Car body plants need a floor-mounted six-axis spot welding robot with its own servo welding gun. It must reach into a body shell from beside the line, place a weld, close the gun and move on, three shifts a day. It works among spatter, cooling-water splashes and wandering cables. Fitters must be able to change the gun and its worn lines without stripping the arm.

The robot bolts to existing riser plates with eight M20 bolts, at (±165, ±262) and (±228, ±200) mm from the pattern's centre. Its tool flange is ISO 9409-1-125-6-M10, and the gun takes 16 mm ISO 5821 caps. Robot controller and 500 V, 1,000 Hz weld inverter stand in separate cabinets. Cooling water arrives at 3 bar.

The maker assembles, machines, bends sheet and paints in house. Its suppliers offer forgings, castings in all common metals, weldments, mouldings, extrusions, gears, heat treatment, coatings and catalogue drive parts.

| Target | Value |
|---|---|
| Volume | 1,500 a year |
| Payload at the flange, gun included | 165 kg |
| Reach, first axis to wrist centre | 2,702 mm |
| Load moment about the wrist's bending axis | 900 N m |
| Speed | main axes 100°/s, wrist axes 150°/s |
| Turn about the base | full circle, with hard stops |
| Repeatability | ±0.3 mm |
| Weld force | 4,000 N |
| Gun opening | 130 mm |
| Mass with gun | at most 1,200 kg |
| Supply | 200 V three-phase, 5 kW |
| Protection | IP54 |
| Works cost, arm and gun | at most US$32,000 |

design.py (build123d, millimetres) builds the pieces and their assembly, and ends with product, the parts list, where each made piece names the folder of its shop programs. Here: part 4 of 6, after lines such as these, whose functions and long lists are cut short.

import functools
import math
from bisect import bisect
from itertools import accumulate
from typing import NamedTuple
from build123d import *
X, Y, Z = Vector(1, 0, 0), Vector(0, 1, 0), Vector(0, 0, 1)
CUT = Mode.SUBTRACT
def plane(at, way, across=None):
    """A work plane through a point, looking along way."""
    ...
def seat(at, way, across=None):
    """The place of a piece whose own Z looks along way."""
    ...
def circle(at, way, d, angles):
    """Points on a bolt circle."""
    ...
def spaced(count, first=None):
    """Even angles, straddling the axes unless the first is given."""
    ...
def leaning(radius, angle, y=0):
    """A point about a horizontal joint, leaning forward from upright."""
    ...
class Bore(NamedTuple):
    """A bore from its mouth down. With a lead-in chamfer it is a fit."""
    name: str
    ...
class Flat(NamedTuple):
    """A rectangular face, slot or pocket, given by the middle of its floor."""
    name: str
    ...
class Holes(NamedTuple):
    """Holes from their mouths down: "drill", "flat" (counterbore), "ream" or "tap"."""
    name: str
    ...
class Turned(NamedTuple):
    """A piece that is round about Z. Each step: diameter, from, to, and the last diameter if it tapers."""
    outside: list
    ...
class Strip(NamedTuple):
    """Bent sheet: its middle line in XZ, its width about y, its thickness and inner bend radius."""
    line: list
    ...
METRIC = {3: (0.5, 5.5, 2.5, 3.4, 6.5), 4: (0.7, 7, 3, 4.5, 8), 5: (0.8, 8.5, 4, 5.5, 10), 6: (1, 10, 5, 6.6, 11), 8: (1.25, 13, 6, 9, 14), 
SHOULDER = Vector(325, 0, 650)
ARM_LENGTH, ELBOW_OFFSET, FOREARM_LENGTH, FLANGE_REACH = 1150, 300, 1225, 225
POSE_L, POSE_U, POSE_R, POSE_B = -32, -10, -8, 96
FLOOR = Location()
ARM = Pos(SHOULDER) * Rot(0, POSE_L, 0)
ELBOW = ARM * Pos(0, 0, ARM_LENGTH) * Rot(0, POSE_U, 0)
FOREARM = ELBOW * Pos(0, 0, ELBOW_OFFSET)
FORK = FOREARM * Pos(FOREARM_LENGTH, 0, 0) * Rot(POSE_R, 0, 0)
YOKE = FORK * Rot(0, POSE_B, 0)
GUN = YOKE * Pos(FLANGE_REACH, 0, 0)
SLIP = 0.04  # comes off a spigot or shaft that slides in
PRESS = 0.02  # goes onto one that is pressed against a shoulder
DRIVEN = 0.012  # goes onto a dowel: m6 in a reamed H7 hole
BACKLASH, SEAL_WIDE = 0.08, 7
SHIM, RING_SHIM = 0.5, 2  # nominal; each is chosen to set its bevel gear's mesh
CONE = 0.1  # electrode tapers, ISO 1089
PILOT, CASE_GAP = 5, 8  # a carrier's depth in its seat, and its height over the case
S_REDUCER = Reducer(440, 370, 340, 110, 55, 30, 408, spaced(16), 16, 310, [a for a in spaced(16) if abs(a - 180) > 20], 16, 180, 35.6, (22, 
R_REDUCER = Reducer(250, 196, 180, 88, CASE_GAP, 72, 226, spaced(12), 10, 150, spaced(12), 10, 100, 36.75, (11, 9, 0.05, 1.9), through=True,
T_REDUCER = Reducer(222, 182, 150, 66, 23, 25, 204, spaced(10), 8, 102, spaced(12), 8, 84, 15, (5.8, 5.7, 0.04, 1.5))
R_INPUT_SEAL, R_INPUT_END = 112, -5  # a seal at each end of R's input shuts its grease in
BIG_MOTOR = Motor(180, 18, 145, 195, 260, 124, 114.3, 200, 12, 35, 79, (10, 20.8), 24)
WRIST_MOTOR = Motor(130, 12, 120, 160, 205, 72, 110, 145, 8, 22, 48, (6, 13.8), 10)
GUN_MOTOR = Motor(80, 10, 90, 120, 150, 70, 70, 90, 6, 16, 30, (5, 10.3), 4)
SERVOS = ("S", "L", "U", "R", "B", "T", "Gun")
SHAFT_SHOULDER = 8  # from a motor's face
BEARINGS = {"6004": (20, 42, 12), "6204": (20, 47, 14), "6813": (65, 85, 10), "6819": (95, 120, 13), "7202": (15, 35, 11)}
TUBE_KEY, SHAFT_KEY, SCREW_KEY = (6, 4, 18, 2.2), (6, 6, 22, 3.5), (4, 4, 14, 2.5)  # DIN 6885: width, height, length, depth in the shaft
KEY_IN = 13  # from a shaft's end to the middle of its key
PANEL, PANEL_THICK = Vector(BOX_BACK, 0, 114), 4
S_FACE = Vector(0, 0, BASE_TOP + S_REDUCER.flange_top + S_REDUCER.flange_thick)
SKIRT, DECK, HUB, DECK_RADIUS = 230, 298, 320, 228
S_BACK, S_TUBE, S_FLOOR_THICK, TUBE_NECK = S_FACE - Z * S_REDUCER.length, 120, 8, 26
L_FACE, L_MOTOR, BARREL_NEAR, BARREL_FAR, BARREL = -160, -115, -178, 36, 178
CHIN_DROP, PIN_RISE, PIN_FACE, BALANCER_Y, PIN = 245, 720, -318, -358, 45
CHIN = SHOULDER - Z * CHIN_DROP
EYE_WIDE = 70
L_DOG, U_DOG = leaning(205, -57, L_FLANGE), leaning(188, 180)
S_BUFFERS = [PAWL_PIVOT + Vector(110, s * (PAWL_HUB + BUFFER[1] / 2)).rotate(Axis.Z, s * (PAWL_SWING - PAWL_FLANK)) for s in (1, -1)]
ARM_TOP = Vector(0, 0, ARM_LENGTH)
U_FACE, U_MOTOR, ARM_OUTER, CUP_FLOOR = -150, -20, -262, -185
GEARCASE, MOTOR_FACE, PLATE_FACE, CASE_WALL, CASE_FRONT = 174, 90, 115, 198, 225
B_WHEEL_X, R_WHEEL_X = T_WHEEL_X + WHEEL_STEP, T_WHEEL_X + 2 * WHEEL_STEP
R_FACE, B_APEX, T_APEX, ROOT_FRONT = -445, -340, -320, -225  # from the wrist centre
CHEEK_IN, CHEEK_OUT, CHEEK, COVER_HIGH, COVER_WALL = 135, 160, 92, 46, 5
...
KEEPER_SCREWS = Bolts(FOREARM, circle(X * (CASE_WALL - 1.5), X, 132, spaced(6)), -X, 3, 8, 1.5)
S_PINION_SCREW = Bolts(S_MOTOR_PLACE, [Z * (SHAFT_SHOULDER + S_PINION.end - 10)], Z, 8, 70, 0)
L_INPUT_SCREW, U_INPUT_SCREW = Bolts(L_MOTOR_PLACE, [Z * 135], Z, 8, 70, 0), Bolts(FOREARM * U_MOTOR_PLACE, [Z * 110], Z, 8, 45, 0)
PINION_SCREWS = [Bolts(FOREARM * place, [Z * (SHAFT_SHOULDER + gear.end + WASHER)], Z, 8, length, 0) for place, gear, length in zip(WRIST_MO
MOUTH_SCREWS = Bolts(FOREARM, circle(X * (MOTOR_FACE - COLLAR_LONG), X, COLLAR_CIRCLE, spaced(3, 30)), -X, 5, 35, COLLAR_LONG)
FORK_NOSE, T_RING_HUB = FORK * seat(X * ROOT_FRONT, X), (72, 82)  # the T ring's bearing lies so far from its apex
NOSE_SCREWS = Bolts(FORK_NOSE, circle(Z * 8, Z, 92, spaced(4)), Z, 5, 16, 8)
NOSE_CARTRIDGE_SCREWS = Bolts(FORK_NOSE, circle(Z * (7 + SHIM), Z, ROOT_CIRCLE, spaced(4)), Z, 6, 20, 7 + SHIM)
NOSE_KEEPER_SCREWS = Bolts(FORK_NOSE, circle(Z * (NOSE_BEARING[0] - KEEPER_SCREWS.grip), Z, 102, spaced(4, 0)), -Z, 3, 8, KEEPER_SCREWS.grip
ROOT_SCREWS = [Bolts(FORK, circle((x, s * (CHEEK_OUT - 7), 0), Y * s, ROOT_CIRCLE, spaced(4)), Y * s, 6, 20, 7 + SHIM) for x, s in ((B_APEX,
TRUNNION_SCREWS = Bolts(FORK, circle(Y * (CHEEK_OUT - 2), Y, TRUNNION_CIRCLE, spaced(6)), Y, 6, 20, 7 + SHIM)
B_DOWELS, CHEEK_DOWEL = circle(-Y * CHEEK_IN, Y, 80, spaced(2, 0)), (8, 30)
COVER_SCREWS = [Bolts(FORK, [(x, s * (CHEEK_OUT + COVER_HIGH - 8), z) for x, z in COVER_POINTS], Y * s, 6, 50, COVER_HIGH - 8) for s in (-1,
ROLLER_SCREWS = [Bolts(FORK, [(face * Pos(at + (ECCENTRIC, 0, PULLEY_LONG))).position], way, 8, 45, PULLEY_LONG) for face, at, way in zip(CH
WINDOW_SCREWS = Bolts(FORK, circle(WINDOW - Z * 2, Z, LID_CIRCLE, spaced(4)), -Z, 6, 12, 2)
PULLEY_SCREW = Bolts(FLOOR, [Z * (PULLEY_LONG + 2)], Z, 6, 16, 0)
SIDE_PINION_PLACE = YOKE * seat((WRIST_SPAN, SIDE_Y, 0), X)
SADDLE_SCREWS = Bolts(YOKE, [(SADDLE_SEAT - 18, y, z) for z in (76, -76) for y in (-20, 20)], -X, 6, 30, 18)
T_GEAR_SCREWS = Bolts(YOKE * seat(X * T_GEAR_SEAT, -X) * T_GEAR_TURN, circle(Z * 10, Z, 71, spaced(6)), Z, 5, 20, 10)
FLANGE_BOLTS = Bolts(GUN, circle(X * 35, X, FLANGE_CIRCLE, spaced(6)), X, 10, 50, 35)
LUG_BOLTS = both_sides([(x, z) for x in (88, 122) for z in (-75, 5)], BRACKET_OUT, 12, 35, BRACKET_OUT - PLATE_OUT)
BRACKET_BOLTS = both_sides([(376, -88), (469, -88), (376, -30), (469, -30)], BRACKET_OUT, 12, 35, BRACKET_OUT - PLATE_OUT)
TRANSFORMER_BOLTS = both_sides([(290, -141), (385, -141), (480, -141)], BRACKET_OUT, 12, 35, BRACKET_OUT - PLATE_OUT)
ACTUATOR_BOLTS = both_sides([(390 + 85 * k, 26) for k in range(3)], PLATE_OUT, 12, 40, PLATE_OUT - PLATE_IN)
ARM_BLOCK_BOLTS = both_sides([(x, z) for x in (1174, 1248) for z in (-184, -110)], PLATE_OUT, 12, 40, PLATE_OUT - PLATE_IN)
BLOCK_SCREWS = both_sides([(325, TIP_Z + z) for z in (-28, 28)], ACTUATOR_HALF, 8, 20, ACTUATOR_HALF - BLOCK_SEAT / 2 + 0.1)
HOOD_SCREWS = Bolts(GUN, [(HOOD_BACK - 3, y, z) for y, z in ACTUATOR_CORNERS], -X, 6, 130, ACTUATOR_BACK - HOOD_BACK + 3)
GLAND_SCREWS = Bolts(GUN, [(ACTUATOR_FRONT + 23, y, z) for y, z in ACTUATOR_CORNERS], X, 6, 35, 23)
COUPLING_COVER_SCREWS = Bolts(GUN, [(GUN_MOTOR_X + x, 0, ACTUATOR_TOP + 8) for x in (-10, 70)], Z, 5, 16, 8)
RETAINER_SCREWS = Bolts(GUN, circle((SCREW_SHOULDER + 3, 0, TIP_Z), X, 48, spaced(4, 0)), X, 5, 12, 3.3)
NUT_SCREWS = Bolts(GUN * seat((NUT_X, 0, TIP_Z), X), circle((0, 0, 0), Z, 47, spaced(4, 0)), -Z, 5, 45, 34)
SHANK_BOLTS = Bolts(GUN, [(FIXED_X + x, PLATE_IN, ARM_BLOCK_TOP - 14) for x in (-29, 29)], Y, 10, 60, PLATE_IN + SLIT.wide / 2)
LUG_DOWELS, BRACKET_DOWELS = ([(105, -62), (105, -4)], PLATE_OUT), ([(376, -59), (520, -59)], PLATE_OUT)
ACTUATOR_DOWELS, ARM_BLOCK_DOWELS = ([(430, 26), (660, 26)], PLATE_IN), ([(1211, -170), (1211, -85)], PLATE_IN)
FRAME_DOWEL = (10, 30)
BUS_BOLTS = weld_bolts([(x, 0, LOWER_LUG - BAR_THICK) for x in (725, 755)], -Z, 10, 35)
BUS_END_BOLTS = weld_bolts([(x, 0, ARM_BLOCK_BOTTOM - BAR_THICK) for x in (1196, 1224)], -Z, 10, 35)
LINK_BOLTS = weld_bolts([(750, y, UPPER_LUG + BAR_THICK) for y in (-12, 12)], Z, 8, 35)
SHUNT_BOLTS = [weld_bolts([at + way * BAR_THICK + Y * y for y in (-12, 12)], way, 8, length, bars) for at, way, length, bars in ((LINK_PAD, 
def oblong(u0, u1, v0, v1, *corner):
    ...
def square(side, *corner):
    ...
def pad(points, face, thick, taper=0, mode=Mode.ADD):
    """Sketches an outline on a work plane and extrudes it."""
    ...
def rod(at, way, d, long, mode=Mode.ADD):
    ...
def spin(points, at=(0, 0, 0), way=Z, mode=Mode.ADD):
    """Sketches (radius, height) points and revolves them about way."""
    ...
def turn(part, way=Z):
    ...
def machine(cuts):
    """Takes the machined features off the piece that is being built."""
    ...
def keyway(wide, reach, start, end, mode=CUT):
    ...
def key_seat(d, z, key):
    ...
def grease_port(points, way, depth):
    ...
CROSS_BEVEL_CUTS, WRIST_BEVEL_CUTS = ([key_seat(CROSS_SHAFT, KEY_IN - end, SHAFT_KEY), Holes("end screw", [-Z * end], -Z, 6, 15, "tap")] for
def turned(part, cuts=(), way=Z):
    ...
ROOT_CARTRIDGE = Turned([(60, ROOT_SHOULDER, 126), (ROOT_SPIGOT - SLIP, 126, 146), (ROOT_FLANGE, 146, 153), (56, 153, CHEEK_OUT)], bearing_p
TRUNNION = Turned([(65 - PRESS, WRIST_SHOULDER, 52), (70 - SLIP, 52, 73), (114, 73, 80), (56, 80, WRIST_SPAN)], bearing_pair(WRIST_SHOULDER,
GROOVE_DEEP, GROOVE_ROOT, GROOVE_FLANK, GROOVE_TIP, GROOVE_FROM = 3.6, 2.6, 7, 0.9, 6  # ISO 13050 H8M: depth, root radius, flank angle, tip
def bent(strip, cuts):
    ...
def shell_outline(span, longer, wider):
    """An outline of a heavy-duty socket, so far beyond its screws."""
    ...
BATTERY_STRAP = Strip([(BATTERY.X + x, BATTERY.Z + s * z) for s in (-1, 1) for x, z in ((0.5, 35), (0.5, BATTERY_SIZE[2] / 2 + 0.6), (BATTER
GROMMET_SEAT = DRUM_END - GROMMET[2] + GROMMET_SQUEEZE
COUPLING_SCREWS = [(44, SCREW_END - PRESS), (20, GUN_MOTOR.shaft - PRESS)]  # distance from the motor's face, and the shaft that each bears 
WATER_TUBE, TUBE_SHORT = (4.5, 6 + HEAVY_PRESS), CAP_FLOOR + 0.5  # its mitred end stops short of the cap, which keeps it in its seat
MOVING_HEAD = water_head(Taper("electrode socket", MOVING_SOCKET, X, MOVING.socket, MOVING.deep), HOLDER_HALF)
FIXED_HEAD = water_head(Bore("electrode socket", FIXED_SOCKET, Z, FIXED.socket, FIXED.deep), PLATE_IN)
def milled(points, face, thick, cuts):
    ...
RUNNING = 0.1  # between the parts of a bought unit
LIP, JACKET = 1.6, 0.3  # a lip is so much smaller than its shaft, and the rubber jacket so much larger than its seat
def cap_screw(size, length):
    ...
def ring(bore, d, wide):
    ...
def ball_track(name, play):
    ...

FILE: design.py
def outer_ring(name):
    """With the balls and seals."""
    _, d, wide = BEARINGS[name]
    return turned(Turned([(d, 0, wide)], ball_track(name, RUNNING), 0.3))


def dowel(d, length):
    return turned(Turned([(d, 0, length)], edge=d / 10))


def pull_thread(d, length):
    """In the outer end of a dowel that sits in a blind hole, ISO 8735."""
    return [Holes("pulling thread", [Z * length], Z, {8: 5, 10: 6}[d], d, "tap")]


def pull_dowel(d, length):
    return turned(Turned([(d + DRIVEN, 0, length)], edge=d / 10), pull_thread(d, length))


def diamond_pin(d, length, play, cuts=()):
    """Relieved along X, toward the round dowel, and bonded or pressed so that it stays so."""
    with BuildPart() as pin:
        add(dowel(d, length))
        pad([(0.38 * d, 0), (0, 0.7 * d), (-0.38 * d, 0), (0, -0.7 * d)], Plane.XY, length, mode=Mode.INTERSECT)
        turn(Turned([(d - play, length / 2, length)], edge=d / 10))
        machine(cuts)
    return pin.part


def parallel_key(key):
    with BuildPart() as piece:
        with BuildSketch():
            SlotOverall(key[2] - SLIP, key[0] - PRESS, rotation=90)
        extrude(amount=key[1])
    return piece.part


def o_ring(bore, cord):
    with BuildPart() as piece:
        Torus((bore + cord) / 2, cord / 2)
    return piece.part


def grease_ports(unit):
    return [grease_port([way * unit.flange / 2 - Z * (unit.flange_top + unit.flange_thick / 2)], way, 11) for way in (X, -X)]


def case_holes(unit):
    back = circle(-Z * (unit.flange_top + unit.flange_thick), Z, unit.case_circle, unit.case_angles)
    return [Holes("case bolts", back, -Z, unit.case_size, 20, "tap") if unit.tapped else Holes("case bolts", back, -Z, METRIC[unit.case_size][3], unit.flange_thick, "flat"), *grease_ports(unit)]


def carrier_holes(unit):
    face = circle((0, 0, 0), Z, unit.carrier_circle, unit.carrier_angles)
    return [Holes("carrier bolts", face, Z, METRIC[unit.carrier_size][3], unit.length) if unit.through else Holes("carrier bolts", face, Z, unit.carrier_size, 2 * unit.carrier_size, "tap")]


def reducer_case(unit):
    """The pin ring, with the outer races of the main bearings."""
    under = -unit.flange_top - unit.flange_thick
    steps = [(unit.body - SLIP, -unit.length, under), (unit.flange, under, -unit.flange_top), (unit.body, -unit.flange_top, -CASE_GAP)]
    room = [(unit.input + RUNNING, -unit.length, unit.wall - unit.length), (unit.carrier + RUNNING - SLIP, unit.wall - unit.length, -CASE_GAP - SEAL_WIDE), (unit.carrier + 14, -CASE_GAP - SEAL_WIDE, -CASE_GAP)]
    if unit.tail:
        room[:2] = [(unit.tail + 14, -unit.length, SEAL_WIDE - unit.length), (room[1][0], SEAL_WIDE - unit.length, room[1][2])]
    return turned(Turned(*([s for s in side if s[2] > s[1]] for side in (steps, room))), case_holes(unit))


def input_steps(unit, low, high, play=0):
    """The outside of an input. A hollow one runs in a bearing of the carrier; a solid one is pushed in."""
    d, start, end = unit.input - SLIP + play, -30 - play, -20 + play
    return [(d, low, start), (d + 6, start, end), (d, end, high)] if unit in (S_REDUCER, R_REDUCER, T_REDUCER) else [(d, low, high)]


def reducer_carrier(unit, more=()):
    """The output, with the cranks and cycloidal discs in it."""
    back = (unit.wall and unit.wall + RUNNING) - unit.length
    outside, inside = [(unit.carrier - SLIP, back, 0)], input_steps(unit, back, 0, RUNNING)
    if unit is R_REDUCER:
        low, high = back + SEAL_WIDE, R_INPUT_END - SEAL_WIDE
        outside = [(unit.tail - SLIP, back, low + 1), (unit.carrier - SLIP, low + 1, 0)]
        inside = [(R_INPUT_SEAL, back, low), *input_steps(unit, low, high, RUNNING), (R_INPUT_SEAL, high, 0)]
    return turned(Turned(outside, inside), [*carrier_holes(unit), *more])


def lip_seal(shaft, d, wide, start=0):
    return turned(Turned([(d + JACKET, start, start + wide)], [(shaft, start, start + 2, shaft - LIP), (shaft - LIP, start + 2, start + 4), (shaft - LIP, start + 4, start + wide, shaft)], 0))


def reducer_seal(unit):
    return lip_seal(unit.carrier, unit.carrier + 14, SEAL_WIDE, -CASE_GAP - SEAL_WIDE)


def tail_seal(unit):
    return lip_seal(unit.tail, unit.tail + 14, SEAL_WIDE, -unit.length)


BOOT_WALL, BOOT_SKIRT, CLIP_BAND = 3, 18, (0.8, 9)


def splash_boot():
    """A roof over the cable tube: its skirt is clipped to the tube's neck, and its lip hugs the bundle's sleeve, which turns in it"""
    skirt, lip = (S_TUBE - JACKET) / 2, BUNDLE / 2
    inside = [(skirt, -BOOT_SKIRT), (skirt, 1), (lip, 20), (lip, 26)]
    with BuildPart() as boot:
        spin(inside + [(lip + 1.5, 26), (lip + BOOT_WALL, 22), (skirt + BOOT_WALL, 3), (skirt + BOOT_WALL, -BOOT_SKIRT)])
    return boot.part


def boot_clip():
    bore, (thick, wide) = S_TUBE + 2 * BOOT_WALL - 2 * JACKET, CLIP_BAND
    with BuildPart() as clip:
        add(ring(bore, bore + 2 * thick, wide))
        rod((-11, bore / 2 + 4.7, wide / 2), X, wide - 0.4, 22)  # worm
    return clip.part


def grommet():
    """Its neck lines the hole in its plate. It has a hole for each line, drawn as one"""
    bore, d, long = GROMMET
    return turned(Turned([(d, 0, long), (GROMMET_WAY, long, long + 2 * GROMMET_PLATE)], [(bore, 0, long + 2 * GROMMET_PLATE)]))


def keyed_input(unit, low, high, inside, key):
    with BuildPart() as shaft:
        turn(Turned(input_steps(unit, low, high), inside))
        keyway(*key)
    return shaft.part


S_INPUT_HOLES = [Holes("gear screws", S_GEAR_SCREWS.down(8), Z, 8, 16, "tap")]
S_FLOOR_HOLES = [S_FLOOR_SCREWS.tapped("floor screws")._replace(points=S_FLOOR_SCREWS.down(S_FLOOR_THICK - S_REDUCER.length))]
T_INPUT_HOLES = [Holes("gear screws", T_GEAR_SCREWS.down(10 + T_FACE - T_GEAR_SEAT), -Z, 5, 12, "tap")]
B_STUB = CHEEK_OUT - CHEEK_IN
B_JOURNAL = B_STUB - BEARINGS["6204"][2]
B_INPUT_CUTS = [key_seat(CROSS_SHAFT, B_STUB + STUB - KEY_IN, SHAFT_KEY), Holes("end screw", [Z * (B_STUB + STUB)], Z, 6, 15, "tap")]
B_DOWEL_HOLES = [Holes("dowels", [(p.X, 0, 0) for p in B_DOWELS], Z, 8, 15, "flat")]


def sockets(motor):
    """Mouth and way out of a motor's power socket and of its encoder socket."""
    if motor is WRIST_MOTOR:
        return [(Vector(52, 0, -motor.brake - 16), -Z), (Vector(16, 0, -motor.length - 12), -Z)]
    if motor is BIG_MOTOR:
        return [(Vector(motor.square / 2 + 14, 0, 10 - motor.brake), X), (Vector(motor.cap / 2 + 17, 0, 16 - motor.length), X)]
    return [(Vector(motor.square / 2, 0, -(motor.stator + motor.brake) / 2), X), (Vector(motor.cap / 2 + 5, 0, 16 - motor.length), X)]


def motor_stator(motor):
    half, cut = motor.square / 2, 0.3 * motor.square
    with BuildPart() as case:
        pad(square(motor.square, 0.13 * motor.square), Plane.XY.offset(-motor.flange), motor.flange)
        pad([(sx * x, sy * y) for sx, sy in ((1, 1), (-1, 1), (-1, -1), (1, -1)) for x, y in ((half, half - cut), (half - cut, half))[::sx * sy]], Plane.XY.offset(-motor.stator), motor.stator - motor.flange)
        with BuildSketch(Plane.XY.offset(8 - motor.stator)):  # cooling ribs
            with PolarLocations(half, 4):
                with GridLocations(1, motor.square / 14, 1, 5):
                    Rectangle(motor.square / 18, motor.square / 30)
        extrude(amount=motor.stator - motor.flange - 16, mode=CUT)
        turn(Turned([(motor.pilot - SLIP, -1, 6)]))
        if motor is not GUN_MOTOR:
            spin(oblong(60, 64, -2.3, 0), mode=CUT)  # O-ring groove
        rod(Z * 6, -Z, motor.shaft + 8 + RUNNING, motor.length, CUT)
        rod(-Z * (motor.flange + 4), -Z, 0.56 * motor.square + 1, motor.stator - motor.flange - 14, CUT)
        machine([Holes("bolts", circle((0, 0, 0), Z, motor.circle, spaced(4)), Z, METRIC[motor.size][3], motor.flange, "flat")])
    return case.part


def motor_brake(motor):
    mouth, way = sockets(motor)[0]
    with BuildPart() as brake:
        pad(square(motor.square - 4, 0.47 * motor.square), Plane.XY.offset(-motor.brake), motor.brake - motor.stator)
        rod(mouth, -way, {BIG_MOTOR: 40, WRIST_MOTOR: 26, GUN_MOTOR: 20}[motor], 22)
        if motor is BIG_MOTOR:
            pad(square(52, 5), plane(mouth - way * 12, -way), 28)  # terminal box
            screw_heads(circle(-Z * motor.brake, Z, motor.cap + 28, spaced(4)), -Z, 6)
        rod(-Z * motor.stator, -Z, motor.shaft + 8 + RUNNING, motor.length, CUT)
        rod(-Z * (motor.stator + 9), -Z, 0.5 * motor.square + 2, 8, CUT)
    return brake.part


def motor_encoder(motor):
    mouth, way = sockets(motor)[1]
    with BuildPart() as cap:
        spin([(0, -motor.length), (motor.cap / 2 - 1, -motor.length, 6), (motor.cap / 2, -motor.brake), (0, -motor.brake)])
        rod(mouth, -way, 16, 22)
        rod(-Z * motor.brake, -Z, motor.cap / 2 + 2, 12, CUT)
    return cap.part


def rotor_holes(motor):
    return [Holes("end screw", [Z * motor.shaft_end], Z, 8, 20, "tap")] if motor is not GUN_MOTOR else []


def motor_rotor(motor):
    """Code disc, brake disc, magnets, and the shaft with its key."""
    journal = motor.shaft + 8
    steps = [(motor.cap / 2, -motor.brake - 10), (journal, -motor.brake - 8), (0.5 * motor.square, -motor.stator - 16), (journal, -motor.stator - 10), (0.56 * motor.square, 11 - motor.stator), (journal, -motor.flange - 5), (motor.shaft - PRESS, SHAFT_SHOULDER), (0, motor.shaft_end)]
    with BuildPart() as rotor:
        turn(Turned([(d, start, end) for (d, start), (_, end) in zip(steps, steps[1:])], edge=0.3))
        keyway(motor.key[0] - PRESS, motor.key[1] - 0.3, SHAFT_SHOULDER + 3, min(motor.shaft_end - 3, 60), Mode.ADD)
        machine(rotor_holes(motor))
    return rotor.part


def balancer_length(angle):
    return (leaning(PIN_RISE, angle) + Z * CHIN_DROP).length


L_RANGE = (-60, 76)
PISTON = (-310, -285)  # from the rod's eye


def balancer_cylinder():
    top, bottom = balancer_length(0) + PISTON[1] + 1, balancer_length(L_RANGE[1] + 3) + PISTON[0]
    with BuildPart() as cylinder:
        spin([(PIN / 2, -EYE_WIDE / 2), (62, -EYE_WIDE / 2, 8), (62, EYE_WIDE / 2, 8), (PIN / 2, EYE_WIDE / 2)], way=Y)
        spin([(0, 40), (33, 40), (33, 62, 20), (50, 92, 20), (50, 560, 30), (44, 580, 30), (44, top + 26, 6), (0, top + 26)])
        rod(Z * bottom, Z, 70 + RUNNING, top - bottom, CUT)
        rod(Z * 110, Z, 60, bottom - 110, CUT)  # nitrogen
        rod(Z * top, Z, 45 + RUNNING, 30, CUT)
    return cylinder.part


def balancer_rod():
    with BuildPart() as plunger:
        spin([(PIN / 2, -EYE_WIDE / 2), (44, -EYE_WIDE / 2, 6), (44, EYE_WIDE / 2, 6), (PIN / 2, EYE_WIDE / 2)], way=Y)
        turn(Turned([(70, *PISTON), (45, PISTON[1], -100), (62, -100, -28)]))
    return plunger.part


def conduit_clamp():
    with BuildPart() as clamp:
        pad([(-66, 0), (66, 0), (66, CLAMP_FOOT), (46, CLAMP_FOOT, 2), (46, CLAMP_RISE + 46, 46), (-46, CLAMP_RISE + 46, 46), (-46, CLAMP_FOOT, 2), (-66, CLAMP_FOOT)], plane(X * -18, X), 36)
        rod((-18, 0, CLAMP_RISE), X, CONDUIT, 36, CUT)
        machine([Holes("screws", [(0, s * CLAMP_SPAN / 2, CLAMP_FOOT) for s in (1, -1)], Z, METRIC[8][3], CLAMP_FOOT)])
    return clamp.part


def clamp_threads(bundle):
    return [Holes("screws", clamp_holes(bundle), -Z, 6, 14, "tap")]


def block_clamp(bundle, rise):
    """Its upper half is hinged and latched, so that it opens with its foot screwed down."""
    half = bundle / 2 + 16
    return milled(oblong(-half, half, 0, rise + bundle / 2 + 8, 3), plane(X * -15, X), 30, [Bore("bundle", Vector(15, 0, rise), X, bundle, 30), *clamp_threads(bundle)])


def panel_socket(span):
    with BuildPart() as socket:
        pad(shell_outline(span, 5, 5.5), Plane.XY, 4)
        pad(shell_outline(span, -9.5, 1), Plane.XY.offset(-14), 44)
        pad(shell_outline(span, -12, -1.5), Plane.XY.offset(14), 16, mode=CUT)
        machine([Holes("screws", shell_holes(span), Z, METRIC[4][3], 4)])
    return socket.part


DRESS_HOLES = [DRESS_SCREWS.tapped("screws")]


def dress_socket():
    return milled(square(2 * DRESS_HALF, 5), plane(DRESS, X), DRESS_SOCKET, [Flat("mouth", DRESS + X * 20, -X, 58, 58, 20, 4), *DRESS_HOLES])

Y_THREAD, Y_LONG, Y_PITCH = (16, 1.5, 9), 32, 14
PLUG_PORTS = Holes("water ports", [DRESS + (-DRESS_PLUG, y, z) for y, z in DRESS_WATER], -X, Y_THREAD[0], Y_THREAD[2] + 3, "tap", Y_THREAD[1])


def dress_plug():
    with BuildPart() as plug:
        pad(square(2 * DRESS_HALF - 4, 8), plane(DRESS, -X), DRESS_PLUG)
        pad(square(58 - RUNNING, 4), plane(DRESS, X), 19)
        machine([PLUG_PORTS])
    return plug.part


def hose_y():
    """Parts one water port between the tips and the transformer."""
    with BuildPart() as fitting:
        add(nut(10, 19, 8))
        turn(Turned([(Y_THREAD[0], -Y_THREAD[2], 1)], [(10, -Y_THREAD[2], 1)]))
        with BuildSketch(Plane.XY.offset(8)):
            SlotCenterToCenter(Y_PITCH, 14)
        extrude(amount=Y_LONG - 8)
        rod(Z * 8, Z, 10, 8, CUT)
        for s in (1, -1):
            rod((s * Y_PITCH / 2, 0, 10), Z, 8, Y_LONG, CUT)
    return fitting.part


WELD_BACK = 36


def weld_socket():
    with BuildPart() as socket:
        pad(square(58, 5), Plane.XY, 4)
        turn(Turned([(46, -WELD_BACK - PANEL_THICK, 32)], [(38, 14, 32)]))
        machine([Holes("screws", circle(Z * 4, Z, WELD_CIRCLE, spaced(4)), Z, METRIC[4][3], 4)])
    return socket.part


def nut(size, flats, high):
    with BuildPart() as piece:
        with BuildSketch():
            RegularPolygon(flats / 2, 6, major_radius=False)
            Circle(size / 2, mode=CUT)
        extrude(amount=high)
    return piece.part


def hose_gland():
    with BuildPart() as gland:
        add(nut(HOSE + 2, 24, 6))
        turn(Turned([(GLAND_THREAD[0], -GLAND_THREAD[2], 6), (23, 6, 24)], [(HOSE, -GLAND_THREAD[2], 24)]))
    return gland.part


EARTH_STUD = Turned([(6, -18, 0), (12, 0, 3), (6, 3, 12)])
FRAME_STUD = Turned([(6, -10, 0), *EARTH_STUD.outside[1:]])


ELBOW_OUT = Vector(20, 0, 14)


def hose_elbow():
    with BuildPart() as fitting:
        turn(Turned([(10, -7, 0), (14, 0, 22)]))
        rod(ELBOW_OUT, -X, 12, ELBOW_OUT.X)
        rod(Z * -7, Z, 6, 25, CUT)
        rod(ELBOW_OUT, -X, 5.5, ELBOW_OUT.X, CUT)
    return fitting.part


def battery():
    thick, long, high = BATTERY_SIZE
    with BuildPart() as pack:
        pad(oblong(0, thick + 2, -high / 2, high / 2, 4), plane(Y * long / 2, -Y), long)
        pad(oblong(thick, thick + 2, -high / 2, high / 2), plane(Y * (BATTERY_STRAP.wide / 2 + 0.1), -Y), BATTERY_STRAP.wide + 0.2, mode=CUT)  # waist for the strap
    return pack.part


TRANSFORMER_HOLES = [bolts.tapped("bolts") for bolts in (*TRANSFORMER_BOLTS, GUN_BRACKET_SCREWS)]
MINUS_HOLES, PLUS_HOLES = [BUS_BOLTS.tapped("bus bolts")], [LINK_BOLTS.tapped("link bolts")]
PRIMARY = Vector(TRANSFORMER[1], -18, TRANSFORMER[3] - 32)
THERMAL_SWITCH = Vector(TRANSFORMER[1], 24, TRANSFORMER[3] - 52)
WATER_PORTS = [Vector(TRANSFORMER[1], y, TRANSFORMER[3] - z) for y in (15, 35) for z in (14, 34)]
TIPS_OUT, TIPS_BACK = (Vector(TRANSFORMER[1] + 100, y, TRANSFORMER[3] - 44) for y in (-5, 30))
RECTIFIER_HOLES = [Holes("earth stud", [at], way, 6, 12, "tap") for at, way in CASE_EARTHS]


def screw_heads(points, way, size):
    add([cap_screw(size, size).moved(seat(p, way)) for p in points])


def transformer():
    back, middle, _, bottom, top = TRANSFORMER
    with BuildPart() as case:
        pad(oblong(-PLATE_OUT, PLATE_OUT, bottom, top, 5), plane(X * back, X), middle - back)
        chamfer(case.faces().sort_by(Axis.X)[0].edges(), 3)
        for way in (Y, -Y):  # the seam and screws of the primary's cover
            pad(oblong(back, middle, way.Y * PLATE_OUT - 1.5, way.Y * PLATE_OUT + 1.5), Plane.XY.offset(bottom + 36), 2, mode=CUT)
            screw_heads([way * PLATE_OUT + (back + 25 + 80 * k, 0, bottom + 18) for k in range(4)], way, 8)
        machine(TRANSFORMER_HOLES)
    return case.part


def rectifier():
    _, middle, front, bottom, top = TRANSFORMER
    with BuildPart() as case:
        pad(oblong(2 - PLATE_OUT, PLATE_OUT - 2, bottom, top - 2, 6), plane(X * middle, X), front - 6 - middle)
        pad(oblong(-40, 40, LOWER_LUG - 12, UPPER_LUG + 12, 5), plane(X * (front - 6), X), 6)  # insulating terminal board
        pad(oblong(-46, 46, bottom - 60, bottom + 6, 6), plane(X * (middle + 12), X), 76)  # terminal box and water manifold
        rod(PRIMARY, X, 44, 12)
        rod(THERMAL_SWITCH, X, 10, 12)
        for at, way in (*((port, X) for port in WATER_PORTS), (TIPS_OUT, -X), (TIPS_BACK, -X)):
            rod(at, way, 14, 12)
        machine(RECTIFIER_HOLES)
    return case.part


def rectifier_lid():
    """Over the thermal switch's terminals."""
    face = plane((TRANSFORMER[1] + 115, 2 - PLATE_OUT, TRANSFORMER[3] + 38), -Y)
    with BuildPart() as lid:
        pad(oblong(-58, 58, -28, 28, 4), face, 4)
        screw_heads(placed(face.location, oblong(-51, 51, -21, 21, 4)), -Y, 4)
    return lid.part


def secondary_terminal(face, high, holes):
    return milled(oblong(-30, 30, face, face + high, 2), plane(X * TRANSFORMER[2], X), 88, holes)


SCREW_KEY_SEAT = key_seat(SCREW_END, SCREW_BACK + 9, SCREW_KEY)


def ball_screw():
    return turned(Turned([(SCREW_END - PRESS, SCREW_BACK, LOCK_NUT_X - 2), (LOCK_NUT[0], LOCK_NUT_X - 2, SCREW_SHOULDER), (20, SCREW_SHOULDER, NUT_X + 100 + TIP_WEAR)], edge=0.3), [SCREW_KEY_SEAT])


def ball_nut():
    return turned(Turned([(58, 0, 10), (36 - SLIP, 10, 42)], [(20 + RUNNING, 0, 42)]), [NUT_SCREWS.clear("screws")])


COUPLING_HOLES = [Holes("set screw", [(-20, 0, z)], -X, 5, 21 - d / 2, "tap") for z, d in COUPLING_SCREWS]


def coupling():
    with BuildPart() as hub:
        turn(Turned([(40, SHAFT_SHOULDER, 53)], [(GUN_MOTOR.shaft, SHAFT_SHOULDER, 32), (SCREW_END, 32, 53)]))
        keyway(SCREW_KEY[0], 7.8, 32, 53)
        keyway(*GUN_MOTOR.key, SHAFT_SHOULDER, 32)
        machine(COUPLING_HOLES)
    return hub.part


def electrode_cap():
    with BuildPart() as cap:
        spin([(6, 14), (8, 14), (8, NOSE, 5), (0, NOSE), (0, NOSE - CAP_FLOOR), (6 - CONE * 9.5 / 2, NOSE - CAP_FLOOR)])
    return cap.part


def mitred(tube, end, way):
    """A water tube, cut at 45 degrees so that the cap cannot shut it."""
    with BuildPart() as piece:
        add(tube)
        slant = (way + Y).normalized()
        pad(square(12), plane(Vector(end) - way * WATER_TUBE[1] / 2, slant, way.cross(Y)), 6, mode=CUT)
    return piece.part


# ---------------------------------------------------------------- secondary circuit, between the side plates

BUS_BAR = Strip([(708, BAR_RISE[0].Z), *[(p.X, p.Z) for p in BAR_RISE], (1240, BAR_RISE[1].Z)], 0, BAR_WIDE, BAR_THICK, 15)
BUS_BAR_CUTS = [bar_holes("transformer bolts", BUS_BOLTS), bar_holes("arm bolts", BUS_END_BOLTS), Holes("earth stud", [BAR_EARTH], BAR_UNDER, METRIC[6][3], BAR_THICK + 1)]
SHUNT_LINK = Strip([(x, UPPER_LUG + BAR_THICK / 2) for x in (712, 792)] + [(x, LINK_PAD.Z - BAR_THICK / 2) for x in (855, LINK_PAD.X + SHUNT_PAD / 2)], 0, BAR_WIDE, BAR_THICK, 15)
SHUNT_LINK_CUTS = [bar_holes("transformer bolts", LINK_BOLTS), bar_holes("shunt bolts", SHUNT_BOLTS[0])]
# Both legs of the shunt lie along the stroke, so its bend rolls: from wide open to closed on worn tips it stays over 50 mm inside, and the leaves are strained under 0.1 %.
SHUNT_BACK = 762
SHUNT = Strip([(x, at.Z + s * BAR_THICK / 2) for at, s in ((LINK_PAD, 1), (HOLDER_LUG, -1)) for x in (at.X + s * SHUNT_PAD / 2, SHUNT_BACK)[::s]], 0, BAR_WIDE, BAR_THICK, 73)
SHUNT_HOLES = [bar_holes("link bolts", SHUNT_BOLTS[0], 1)]


def shunt_end():
    """The end of the pack that is pressed solid and travels with the holder."""
    return milled(oblong(-SHUNT_PAD / 2, SHUNT_PAD / 2, -BAR_WIDE / 2, BAR_WIDE / 2), plane(HOLDER_LUG, -Z), BAR_THICK, [bar_holes("holder bolts", SHUNT_BOLTS[1])])


def make_bus_bar():
    return bent(BUS_BAR, BUS_BAR_CUTS)


def make_shunt_link():
    return bent(SHUNT_LINK, SHUNT_LINK_CUTS)


# ---------------------------------------------------------------- places

S_UNIT = seat(S_FACE, Z)
L_CASE, L_CARRIER = ARM * seat(Y * L_FACE, Y), seat(SHOULDER + Y * L_FACE, Y)
U_CASE, U_CARRIER = ELBOW * seat(Y * U_FACE, -Y), ARM * seat(ARM_TOP + Y * U_FACE, -Y)
R_CASE, R_CARRIER = FOREARM * seat(X * (FOREARM_LENGTH + R_FACE), X, Z), FORK * seat(X * R_FACE, X)
B_CASE, B_CARRIER = YOKE * seat(-Y * CHEEK_IN, -Y, Z), FORK * seat(-Y * CHEEK_IN, -Y)
T_UNIT = YOKE * seat(X * T_FACE, X)
HALF_TURN = Rot(0, 0, 180)
BIG_MOTORS = [S_MOTOR_PLACE, L_MOTOR_PLACE, FOREARM * U_MOTOR_PLACE]
WRIST_MOTORS = [FOREARM * place for place in WRIST_MOTOR_PLACES]
SHAFTS = FOREARM * seat((0, 0, 0), X, Z)  # Z runs along the forearm, and the keys lie on top
B_RING, T_RING = SHAFTS * Pos(0, 0, FOREARM_LENGTH + B_APEX), SHAFTS * seat(Z * (FOREARM_LENGTH + T_APEX), -Z)
ROOT_CARTRIDGES = [FORK * seat(X * B_APEX, -Y), FORK * seat(X * T_APEX, Y)]
CROSS_BEVELS = [FORK * seat(X * B_APEX, Y, X) * Rot(0, 0, 90 + POSE_R), FORK * seat(X * T_APEX, -Y, -X) * Rot(0, 0, 90 - POSE_R)]
WRIST_CARTRIDGES = [FORK * seat(Y * SIDE_Y, Y), YOKE * seat(Y * SIDE_Y, X)]
WRIST_BEVELS = [YOKE * seat(Y * SIDE_Y, -Y, -X), YOKE * seat(Y * SIDE_Y, -X)]
# On the B and T cross bevels, the wrist's bevel and the B reducer
PULLEYS = [place * seat(-Z * CHEEK_OUT, -Z) for place in CROSS_BEVELS] + [WRIST_BEVELS[0] * seat(-Z * WRIST_SPAN, -Z), B_CARRIER * Pos(0, 0, B_STUB)]
CROSS_BEARINGS = [place * Pos(0, 0, step[1]) for places, part in ((ROOT_CARTRIDGES, ROOT_CARTRIDGE), (WRIST_CARTRIDGES, TRUNNION)) for place in places for step in part.inside[::2]]
LARGE_BEARINGS = [SHAFTS * Pos(0, 0, x) for x in (CASE_WALL, R_WHEEL_X, FOREARM_LENGTH + R_FACE + RING_SHIM + 13, FOREARM_LENGTH + R_FACE + RING_SHIM)]
MIDDLE_BEARINGS = [SHAFTS * Pos(0, 0, PLATE_FACE - 10), T_RING * Pos(0, 0, -T_RING_HUB[1]), FORK * seat(Y * LOBE_FACE, -Y)]
SHAFT_KEYS = [place * seat(cuts[0].at, X) for places, cuts in ((CROSS_BEVELS, CROSS_BEVEL_CUTS), (WRIST_BEVELS, WRIST_BEVEL_CUTS), ([B_CARRIER], B_INPUT_CUTS)) for place in places]
BALANCER_WAY = (leaning(PIN_RISE, POSE_L) + Z * CHIN_DROP).normalized()
BALANCER = seat(CHIN + Y * BALANCER_Y, BALANCER_WAY, Y.cross(BALANCER_WAY))
SPINDLE = GUN * seat(Z * TIP_Z, X)
CAP_PLACES = [SPINDLE * Pos(0, 0, MOVING_TIP - NOSE), SPINDLE * seat(Z * (FIXED_TIP + NOSE), -Z)]
# Return and feed of the moving holder, then of the arm block
HOSE_ELBOWS = [GUN * seat(port, Y, out) for head, out in ((MOVING_HEAD, -Z), (FIXED_HEAD, -X)) for port in head[-1].points]
SCREW_PLACE = GUN * seat(Z * TIP_Z, X, -Z)
FRAME_DOWELS = [GUN * seat((x, s * (face - FRAME_DOWEL[1] / 2), z), Y * s) for s in (-1, 1) for points, face in (ACTUATOR_DOWELS, ARM_BLOCK_DOWELS, BRACKET_DOWELS, LUG_DOWELS) for x, z in points]
BUFFERS = [ARM * seat(p, Y) for p in (L_DOG, ARM_TOP + U_DOG + Y * (U_FACE + PILOT))] + [Pos(p) for p in S_BUFFERS]
EARTH_PLACES = [(seat(p, X), PANEL_THICK) for p in EARTHS] + [(FOREARM * seat(ELBOW_EARTH, Y), SHELF_THICK), (GUN * seat(BAR_EARTH, BAR_UNDER, Y), BAR_THICK)]
FRAME_STUDS = [GUN * seat(at, way) for at, way in (*CASE_EARTHS, (CHEEK_EARTH, Y), (PLATE_EARTH, Y))]
GROMMET_PLACE, BOOT_PLACE = GUN * seat(X * GROMMET_SEAT, X), Pos(0, 0, HUB + TUBE_NECK)
HOSE_YS = [FOREARM * seat(p, -X) for p in PLUG_PORTS.points]
UNDER_LINK = [GUN * seat(p, -Z) for p in SHUNT_BOLTS[0].down(SHUNT_BOLTS[0].grip)]
WELD_JOINTS = {10: (BUS_BOLTS, BUS_END_BOLTS), 8: (LINK_BOLTS, *SHUNT_BOLTS)}


def under_heads(size, depth=0):
    return [GUN * seat(p, -bolts.way) for bolts in WELD_JOINTS[size] for p in bolts.down(depth)]


def toothed_belt(roller):
    """Round two pulleys, and under the roller midway between them. Its teeth are left off"""
    apart = (PULLEY_D + ROLLER_D) / 2 + BELT_BACK
    angle = math.atan2(roller.Y, roller.X) - math.acos(apart / roller.length)
    out = Vector(math.cos(angle), math.sin(angle))  # from the first pulley to where the belt leaves it
    across = lambda p: Vector(2 * roller.X - p.X, p.Y)
    with BuildPart() as belt:
        with BuildSketch(Plane.XY.offset(GROOVE_FROM + 1)):
            for radius, mode in ((PULLEY_D / 2 + BELT_BACK, Mode.ADD), (PULLEY_D / 2, CUT)):
                wrap, meets = [-Y * radius, X * radius, out * radius], roller - out * (apart - radius)
                with BuildLine():
                    ThreePointArc(wrap)
                    Line(wrap[2], meets)
                    ThreePointArc(meets, roller - Y * (apart - radius), across(meets))
                    Line(across(meets), across(wrap[2]))
                    ThreePointArc([across(p) for p in wrap[::-1]])
                    Line(across(wrap[0]), wrap[0])
                make_face(mode=mode)
        extrude(amount=BELT_WIDE)
    return belt.part


def tension_roller():
    """A sealed roller on an eccentric hub, which a pin spanner turns. One piece"""
    steps = [(30, 0, GROOVE_FROM - 1), (ROLLER_D, GROOVE_FROM - 1, PULLEY_LONG - 0.5), (30, PULLEY_LONG - 0.5, PULLEY_LONG)]
    return turned(Turned(steps, edge=0.3), [Holes("screw", [(ECCENTRIC, 0, PULLEY_LONG)], Z, METRIC[8][3], PULLEY_LONG), Holes("spanner", [(-6, y, PULLEY_LONG) for y in (-9, 9)], Z, 3.5, 6)])


# Each set of screws, and the body that it belongs to
SCREWS = {
    "S case bolt": (S_CASE_BOLTS, "base"),
    "Bottom screw": (BOTTOM_SCREWS, "base"),
    "Base clamp screw": (BASE_CLAMP_SCREWS, "base"),
    "Connector plate screw": (PANEL_SCREWS, "base"),
    "Socket screw": (SOCKET_SCREWS, "base"),
    "Board screw": (BOARD_SCREWS, "base"),
    "Strap screw": (STRAP_SCREWS, "base"),
    "Battery lid screw": (BATTERY_LID_SCREWS, "base"),
    "S carrier bolt": (S_CARRIER_BOLTS, "turret"),
    "L carrier bolt": (L_CARRIER_BOLTS, "turret"),
    "S motor bolt": (S_MOTOR_BOLTS, "turret"),
    "L motor bolt": (L_MOTOR_BOLTS, "turret"),
    "Tube screw": (TUBE_SCREWS, "turret"),
    "Grease floor screw": (S_FLOOR_SCREWS, "turret"),
    "Post screw with thread lock": (POST_SCREWS, "turret"),
    "Shelf screw": (SHELF_SCREWS, "turret"),
    "Hatch screw": (HATCH_SCREWS, "turret"),
    "Lower pin screw": (PIN_SCREWS[0], "turret"),
    "Turret clamp screw": (CLAMP_SCREWS[0]._replace(points=CLAMP_SCREWS[0].points + CLAMP_SCREWS[1].points), "turret"),
    "S gear screw": (S_GEAR_SCREWS, "S gear"),
    "S pinion screw with thread lock": (S_PINION_SCREW, "S rotor"),
    "L input screw with thread lock": (L_INPUT_SCREW, "L rotor"),
    "U input screw with thread lock": (U_INPUT_SCREW, "U rotor"),
    "L case bolt": (L_CASE_BOLTS, "lower arm"),
    "U carrier bolt": (U_CARRIER_BOLTS, "lower arm"),
    "Upper pin screw": (PIN_SCREWS[1], "lower arm"),
    "Lid screw": (LID_SCREWS, "lower arm"),
    "Elbow cap screw": (CAP_SCREWS, "lower arm"),
    "Rail bolt": (RAIL_BOLTS, "lower arm"),
    "Rail clamp screw": (CLAMP_SCREWS[2]._replace(points=[p for screws in CLAMP_SCREWS[2:4] for p in screws.points]), "lower arm"),
    "U case bolt": (U_CASE_BOLTS, "upper arm"),
    "U motor bolt": (U_MOTOR_BOLTS, "upper arm"),
    "Wrist motor bolt": (WRIST_MOTOR_BOLTS, "upper arm"),
    "Motor plate bolt": (PLATE_BOLTS, "upper arm"),
    "Forearm bolt": (FOREARM_BOLTS, "upper arm"),
    "R case bolt": (R_CASE_BOLTS, "upper arm"),
    "Collar screw": (MOUTH_SCREWS, "upper arm"),
    "Keeper screw with thread lock": (KEEPER_SCREWS, "upper arm"),
    "Coupling plate screw": (DRESS_PLATE_SCREWS, "upper arm"),
    "Dress socket screw": (DRESS_SCREWS, "upper arm"),
    "Dress clamp screw": (DRESS_CLAMP_SCREWS, "upper arm"),
    "Belly clamp screw": (CLAMP_SCREWS[4], "upper arm"),
    "Flank clamp screw": (CLAMP_SCREWS[5], "upper arm"),
    "R pinion screw with thread lock": (PINION_SCREWS[0], "R rotor"),
    "B pinion screw with thread lock": (PINION_SCREWS[1], "B rotor"),
    "T pinion screw with thread lock": (PINION_SCREWS[2], "T rotor"),
    "R carrier bolt": (R_CARRIER_BOLTS, "fork"),
    "B carrier bolt": (B_CARRIER_BOLTS, "fork"),
    "B cartridge screw": (ROOT_SCREWS[0], "fork"),
    "T cartridge screw": (ROOT_SCREWS[1], "fork"),
    "Trunnion screw": (TRUNNION_SCREWS, "fork"),
    "Near cover screw": (COVER_SCREWS[0], "fork"),
    "Far cover screw": (COVER_SCREWS[1], "fork"),
    "B roller screw": (ROLLER_SCREWS[0], "fork"),
    "T roller screw": (ROLLER_SCREWS[1], "fork"),
    "Inspection screw": (WINDOW_SCREWS, "fork"),
    "Mouth screw with thread lock": (NOSE_SCREWS, "fork"),
    "Nose cartridge screw": (NOSE_CARTRIDGE_SCREWS, "fork"),
    "Nose keeper screw with thread lock": (NOSE_KEEPER_SCREWS, "fork"),
    **{name: (PULLEY_SCREW._replace(frame=place), part) for name, place, part in zip(("B cross screw with thread lock", "T cross screw with thread lock", "T wrist screw with thread lock", "B input screw with thread lock"), PULLEYS, ("B cross shaft", "T cross shaft", "T wrist shaft", "B input"))},
    "B case bolt": (B_CASE_BOLTS, "yoke"),
    "T case bolt": (T_CASE_BOLTS, "yoke"),
    "Side pinion screw with thread lock": (PULLEY_SCREW._replace(frame=SIDE_PINION_PLACE), "T side shaft"),
    "Saddle screw with thread lock": (SADDLE_SCREWS, "yoke"),
    "T gear screw": (T_GEAR_SCREWS, "T gear"),
    "T carrier bolt": (T_CARRIER_BOLTS, "gun"),
    "Flange bolt": (FLANGE_BOLTS, "gun"),
    "Grommet screw": (GROMMET_SCREWS, "gun"),
    "Gun motor bolt": (GUN_MOTOR_BOLTS, "gun"),

    **{f"{side} {name}": (pair[k], "gun") for name, pair in (("lug bolt", LUG_BOLTS), ("bracket bolt", BRACKET_BOLTS), ("transformer bolt", TRANSFORMER_BOLTS), ("actuator bolt", ACTUATOR_BOLTS), ("arm bolt", ARM_BLOCK_BOLTS), ("block screw", BLOCK_SCREWS)) for k, side in enumerate(("Near", "Far"))},
    "Shank bolt": (SHANK_BOLTS, "gun"),
    "Gun bracket screw": (GUN_BRACKET_SCREWS, "gun"),
    "Gun clamp screw": (GUN_CLAMP_SCREWS, "gun"),
    "Hood screw": (HOOD_SCREWS, "gun"),
    "Coupling cover screw": (COUPLING_COVER_SCREWS, "gun"),
    "Gland screw": (GLAND_SCREWS, "gun"),
    "Retainer screw with thread lock": (RETAINER_SCREWS, "gun"),
    "Bus bolt": (BUS_BOLTS, "gun"),
    "Bus end bolt": (BUS_END_BOLTS, "gun"),
    "Link bolt": (LINK_BOLTS, "gun"),
    "Fixed shunt bolt": (SHUNT_BOLTS[0], "gun"),
    "Moving shunt bolt": (SHUNT_BOLTS[1], "electrode"),
    "Nut screw": (NUT_SCREWS, "electrode"),
}


def screws(name):
    bolts = SCREWS[name][0]
    return [bolts.frame * seat(p, bolts.way) * cap_screw(bolts.size, bolts.length) for p in bolts.points]


def copies(places, piece):
    return [place * piece for place in places]


def point(frame, at=(0, 0, 0)):
    return [round(v, 4) for v in (frame * Pos(Vector(at))).position]


def heading(frame, way):
    return [round(v, 7) for v in (frame * Pos(Vector(way))).position - frame.position]


# ---------------------------------------------------------------- wiring
# The controller and the weld inverter stand in cabinets of their own, with the stop circuit that cuts the amplifiers and drops the brakes.
#   200 V three-phase, one amplifier a motor: two power sockets, four wires each. S, L and U 35 A (90 A peak) in 16 mm2, R, B and T 15 A (40 A) in 4 mm2, gun 6 A (18 A) in 1 mm2.
#   24 V, 1 A a brake, from the controller's brake outputs: two more wires to each motor's plug.
#   5 V, 1 A, and a serial pair for each encoder: signal socket, encoder board, a screened cable each. The screens run through to the socket's shell and the base.
#   3.6 V, 0.2 mA, from the backup battery: encoder board, the same cables.
#   500 V 1000 Hz, 55 A thermal, from the weld inverter: weld socket, two wires and their earth to the transformer; 35 mm2 in the arm's full conduit, 25 mm2 through the wrist.
#   24 V, 20 mA, from the weld inverter's trip input: signal socket, a cable to the thermal switches of transformer and diodes.
#   Earth: power sockets to the base and to each motor; weld socket to the base, the upper arm, the transformer, the gun's frame and the fixed electrode.
# Each feed has its breaker in its cabinet, the weld feed one of 63 A and an earth-leakage trip that works at 1000 Hz too. The currents give each motor's rated torque: the arm draws 5 kVA in all.
# Power runs in loose fine-stranded PTFE wires, which bear the bundle's heat and the axes' twist. All that goes to the gun parts at a coupling on the elbow, so that the wrist's stretch is changed alone.

MOTOR_CORES = (("U", "red"), ("V", "white"), ("W", "blue"), ("PE", "green-yellow"), ("BRAKE+", "brown"), ("BRAKE-", "black"))
ENCODER_CORES = (("+5V", "red", 0.14), ("GND", "black", 0.14), ("VBAT", "orange", 0.001), ("GND", "grey", 0.001), ("{}_DATA+", "blue", 0.03), ("{}_DATA-", "white", 0.03), ("SHIELD", "green", 0))
SERVO_PLACES = dict(zip(SERVOS, [(BIG_MOTOR, place, 16, 35) for place in BIG_MOTORS] + [(WRIST_MOTOR, place, 4, 15) for place in WRIST_MOTORS] + [(GUN_MOTOR, GUN * GUN_MOTOR_PLACE, 1, 6)]))
WELD_CORES, EARTH_AREA = (("WELD_1", "black", 55), ("WELD_2", "black", 55), ("PE", "green-yellow", 0)), 16


def end(on, by, frame, at, out, **more):
    return {"on": on, "by": by, "at": point(frame, at), "out": heading(frame, out), **more}


def hold(frame, at, along, by=None):
    return {"at": point(frame, at), "along": heading(frame, Vector(along).normalized()), **({"by": by} if by else {})}


def via(frame, *points):
    return [point(frame, p) for p in points]


def covered(cover, *way):
    return {"via": list(way), "cover": cover}


def hose(start, finish, colour, d=8, bore=5.5):
    return {"kind": f"{colour} PU hose {d}x{bore}", "d": d, "from": start, "to": finish}


def water_hoses(names, d, bore):
    return [hose(name, f"{name} port", "blue" if "feed" in name else "red", d, bore) for name in names]


def panel_ends(k, axis):
    socket, z = (0, 34 - 34 * k) if k < 3 else (1, 39 - 26 * (k - 3))
    return {
        f"{axis} supply": end(f"Power socket-{socket + 1}", "lead", FLOOR, POWER_SOCKETS[socket] + (SOCKET_BACK, 0, z), X, pitch=6 if k < 3 else 4.5, row=[0, 1, 0]),
        f"{axis} board": {"board": "Encoder board-1", "ref": f"J{k + 1}", "keyed": "axis label and lead length"},
    }


def servo_ends(k, axis):
    size, place = SERVO_PLACES[axis][:2]
    kind, number = ("Main", "Wrist", "Gun")[k // 3], k % 3 + 1
    power, encoder = sockets(size)
    return {
        f"{axis} motor": end(f"{kind} brake-{number}", ("M40 6", "M23 6", "M17 6")[k // 3], place, *power, keyed="axis label and lead length"),
        f"{axis} encoder": end(f"{kind} encoder-{number}", "M12 8", place, *encoder, keyed="axis label and lead length"),
    }


def dress_ends(on, back, out, names, hoses=()):
    """The back of one half of the elbow's coupling: weld current, gun motor, its encoder, thermal switch, and water in and out."""
    spots = (("lead", 0, 20, 12), ("lead", -16, 0, 3), ("lead", 8, 0, 0), ("lead", 22, 0, 0), *(("fitting", y, z, 0) for y, z in DRESS_WATER))
    return {name: end(on, by, FOREARM, DRESS + out * back + (0, y, z), out, **({"pitch": pitch, "row": [0, 1, 0]} if pitch else {})) for name, (by, y, z, pitch) in zip((*names, *hoses), spots)}


def motor_wires(axis):
    area, amps = SERVO_PLACES[axis][2:]
    return [[core if core == "PE" else f"{axis}_{core}", f"{axis} supply.{k}", f"{axis} motor.{k}", f"{size} mm2 PTFE flex 600 V {colour}", load]
            for k, ((core, colour), size, load) in enumerate(zip(MOTOR_CORES, (area,) * 4 + (0.5, 0.5), (amps, amps, amps, 0, 1, 1)), 1)]


def weld_wires(area):
    return [[net, f"weld.{k}", f"primary.{k}", f"{area if amps else EARTH_AREA} mm2 PTFE flex 600 V {colour}", amps] for k, (net, colour, amps) in enumerate(WELD_CORES, 1)]


def on_stud(stud, frame, at, axis, out):
    return end(stud, "ring M6", frame, at + axis * 3, out.normalized(), row=heading(frame, axis))


def earth_lead(name, after, start, finish, length, *points):
    return {"name": name, "after": after, "ends": {"a": start, "b": finish}, "runs": [["a", length, *points, "b"]], "wires": [["PE", "a.1", "b.1", f"{EARTH_AREA} mm2 flex green-yellow", 0]]}


def encoder_cable(axis):
    return {"kind": "3x2x0.25 screened twisted-pair robot cable", "d": 6.1, "from": f"{axis} board", "to": f"{axis} encoder", "cores": [[net.format(axis), str(k), str(k), colour, amps] for k, (net, colour, amps) in enumerate(ENCODER_CORES, 1)]}


SOCKET_BACK, SOCKET_EARTH = 14 - PANEL_THICK, 51  # a power socket's frame has an earth terminal at each end
SLEEVE = "white conduit 56"
# One feed and one return run to the elbow. A Y on each of the plug's ports parts them into a thinner pair each for the transformer and the tips: 9 litres a minute lose 1.8 of the 3 bar in them.
WATER, GUN_WATER = ("feed", "return"), ("tip feed", "transformer feed", "tip return", "transformer return")
GUN_SOURCES, GUN_LOADS = ("weld", "Gun supply", "Gun board", "trip"), ("primary", "Gun motor", "Gun encoder", "thermal switch")
TRIP_CABLE = {"kind": "2x0.25 robot cable", "from": "trip", "to": "thermal switch", "cores": [["TRIP_1", "1", "1", "brown", 0.02], ["TRIP_2", "3", "3", "blue", 0.02]]}
SIGNAL_CORES = [("+5V_IN", "red", 1), *[(net.format(axis), *rest) for axis in SERVOS for net, *rest in ENCODER_CORES[4:6]], ("GND", "black", 1), ENCODER_CORES[6]]
HARNESSES = [
    {
        "name": "Arm",
        "after": "@connector plate",
        "ends": {
            **{name: plug for k, axis in enumerate(SERVOS) for name, plug in panel_ends(k, axis).items()},
            **{name: plug for k, axis in enumerate(SERVOS[:6]) for name, plug in servo_ends(k, axis).items()},
            "weld": end("Weld socket-1", "lead", FLOOR, WELD_SOCKET + X * WELD_BACK, X, pitch=12, row=[0, 0, 1]),
            **{name: {"by": "open", "at": point(FLOOR, at + X * GLAND_THREAD[2]), "out": [1, 0, 0]} for name, at in zip(WATER, HOSE_GLANDS)},  # they go on through their glands
            "trip": end("Signal socket-1", "lead", FLOOR, SIGNAL_SOCKET + (SOCKET_BACK, 0, -20), X),
            **dress_ends("Dress socket-1", DRESS_SOCKET, X, GUN_LOADS, [f"{name} port" for name in WATER]),
        },
        "holds": {
            "base": hold(BASE_CLAMP, Z * BASE_CLAMP_RISE, X, "Base clamp-1"),
            **{f"c{k}": hold(frame, at + up * CLAMP_RISE, run, f"Conduit clamp-{k}") for k, (frame, at, up, run) in enumerate(CLAMPS, 1)},
        },
        "runs": [
            *[covered("braid", f"{axis} supply", length, "base") for axis, length in zip(SERVOS, (275, 265, 260, 290, 280, 275, 275))],
            *[[f"{axis} board", 335, "base"] for axis in SERVOS],
            covered("sleeve", "weld", 280, "base"),
            ["trip", 310, "base"],
            *[[name, 320, "base"] for name in WATER],
            covered("white sleeve", "base", 1120, *via(FLOOR, (-130, 0, 55), (-45, 0, 80), (-12, 0, 170), (0, 0, 370), (25, -50, 520), (-30, -170, 635)), "c1"),
            covered("sleeve", "c1", 410, "S motor"),
            ["c1", 340, "S encoder"],
            covered("sleeve", "c1", 690, *via(FLOOR, (-275, -165, 625), (-200, -105, 660), (-40, -70, 670), (70, 30, 655)), "L motor"),
            ["c1", 740, *via(FLOOR, (-260, -170, 640), (-200, -115, 675), (-40, -70, 685), (70, 100, 660)), "L encoder"],
            covered(SLEEVE, "c1", 705, *via(FLOOR, (-305, -240, 560), (-305, -290, 450), (-204, -330, 400), (-74, -350, 380)), "c2"),
            covered(SLEEVE, "c2", 785, *via(FLOOR, (236, -460, 490), (305, -476, 618), (315, -476, 735), (265, -476, 820)), "c3"),
            covered(SLEEVE, "c3", 557, "c4"),
            covered(SLEEVE, "c4", 1040, *via(FOREARM, (10, -505, -400), (90, -510, -225), (220, -410, -125), (320, -220, -125)), "c5"),
            covered(SLEEVE, "c5", 357, *via(FOREARM, (310, 170, -110)), "c6"),
            covered("sleeve", "c6", 610, *via(FOREARM, (-120, 215, -120), (-240, 170, -230)), "U motor"),
            ["c6", 530, *via(FOREARM, (-90, 235, -130), (-180, 228, -240)), "U encoder"],
            covered("sleeve", "c6", 535, *via(FOREARM, (-110, 255, -95), (-215, 205, -88)), "R motor"),
            ["c6", 550, *via(FOREARM, (-120, 225, -80), (-230, 165, -70)), "R encoder"],
            covered("sleeve", "c6", 705, *via(FOREARM, (-150, 210, -95), (-280, 30, -80)), "B motor"),
            ["c6", 735, *via(FOREARM, (-150, 210, -80), (-270, 40, -65)), "B encoder"],
            covered("sleeve", "c6", 675, *via(FOREARM, (60, 260, 0), (-30, 245, 70), (-130, 185, 115), (-225, 80, 150)), "T motor"),
            ["c6", 650, *via(FOREARM, (60, 265, -10), (-30, 250, 55), (-130, 185, 90), (-225, 70, 115)), "T encoder"],
            covered("sleeve", "c6", 195, "primary"),
            covered("sleeve", "c6", 190, "Gun motor"),
            *[["c6", 190, name] for name in GUN_LOADS[2:]],
            *[["c6", 180, f"{name} port"] for name in WATER],
        ],
        "wires": weld_wires(35) + [wire for axis in SERVOS for wire in motor_wires(axis)],
        "cables": [*map(encoder_cable, SERVOS), TRIP_CABLE, *water_hoses(WATER, HOSE, 9)],
    },
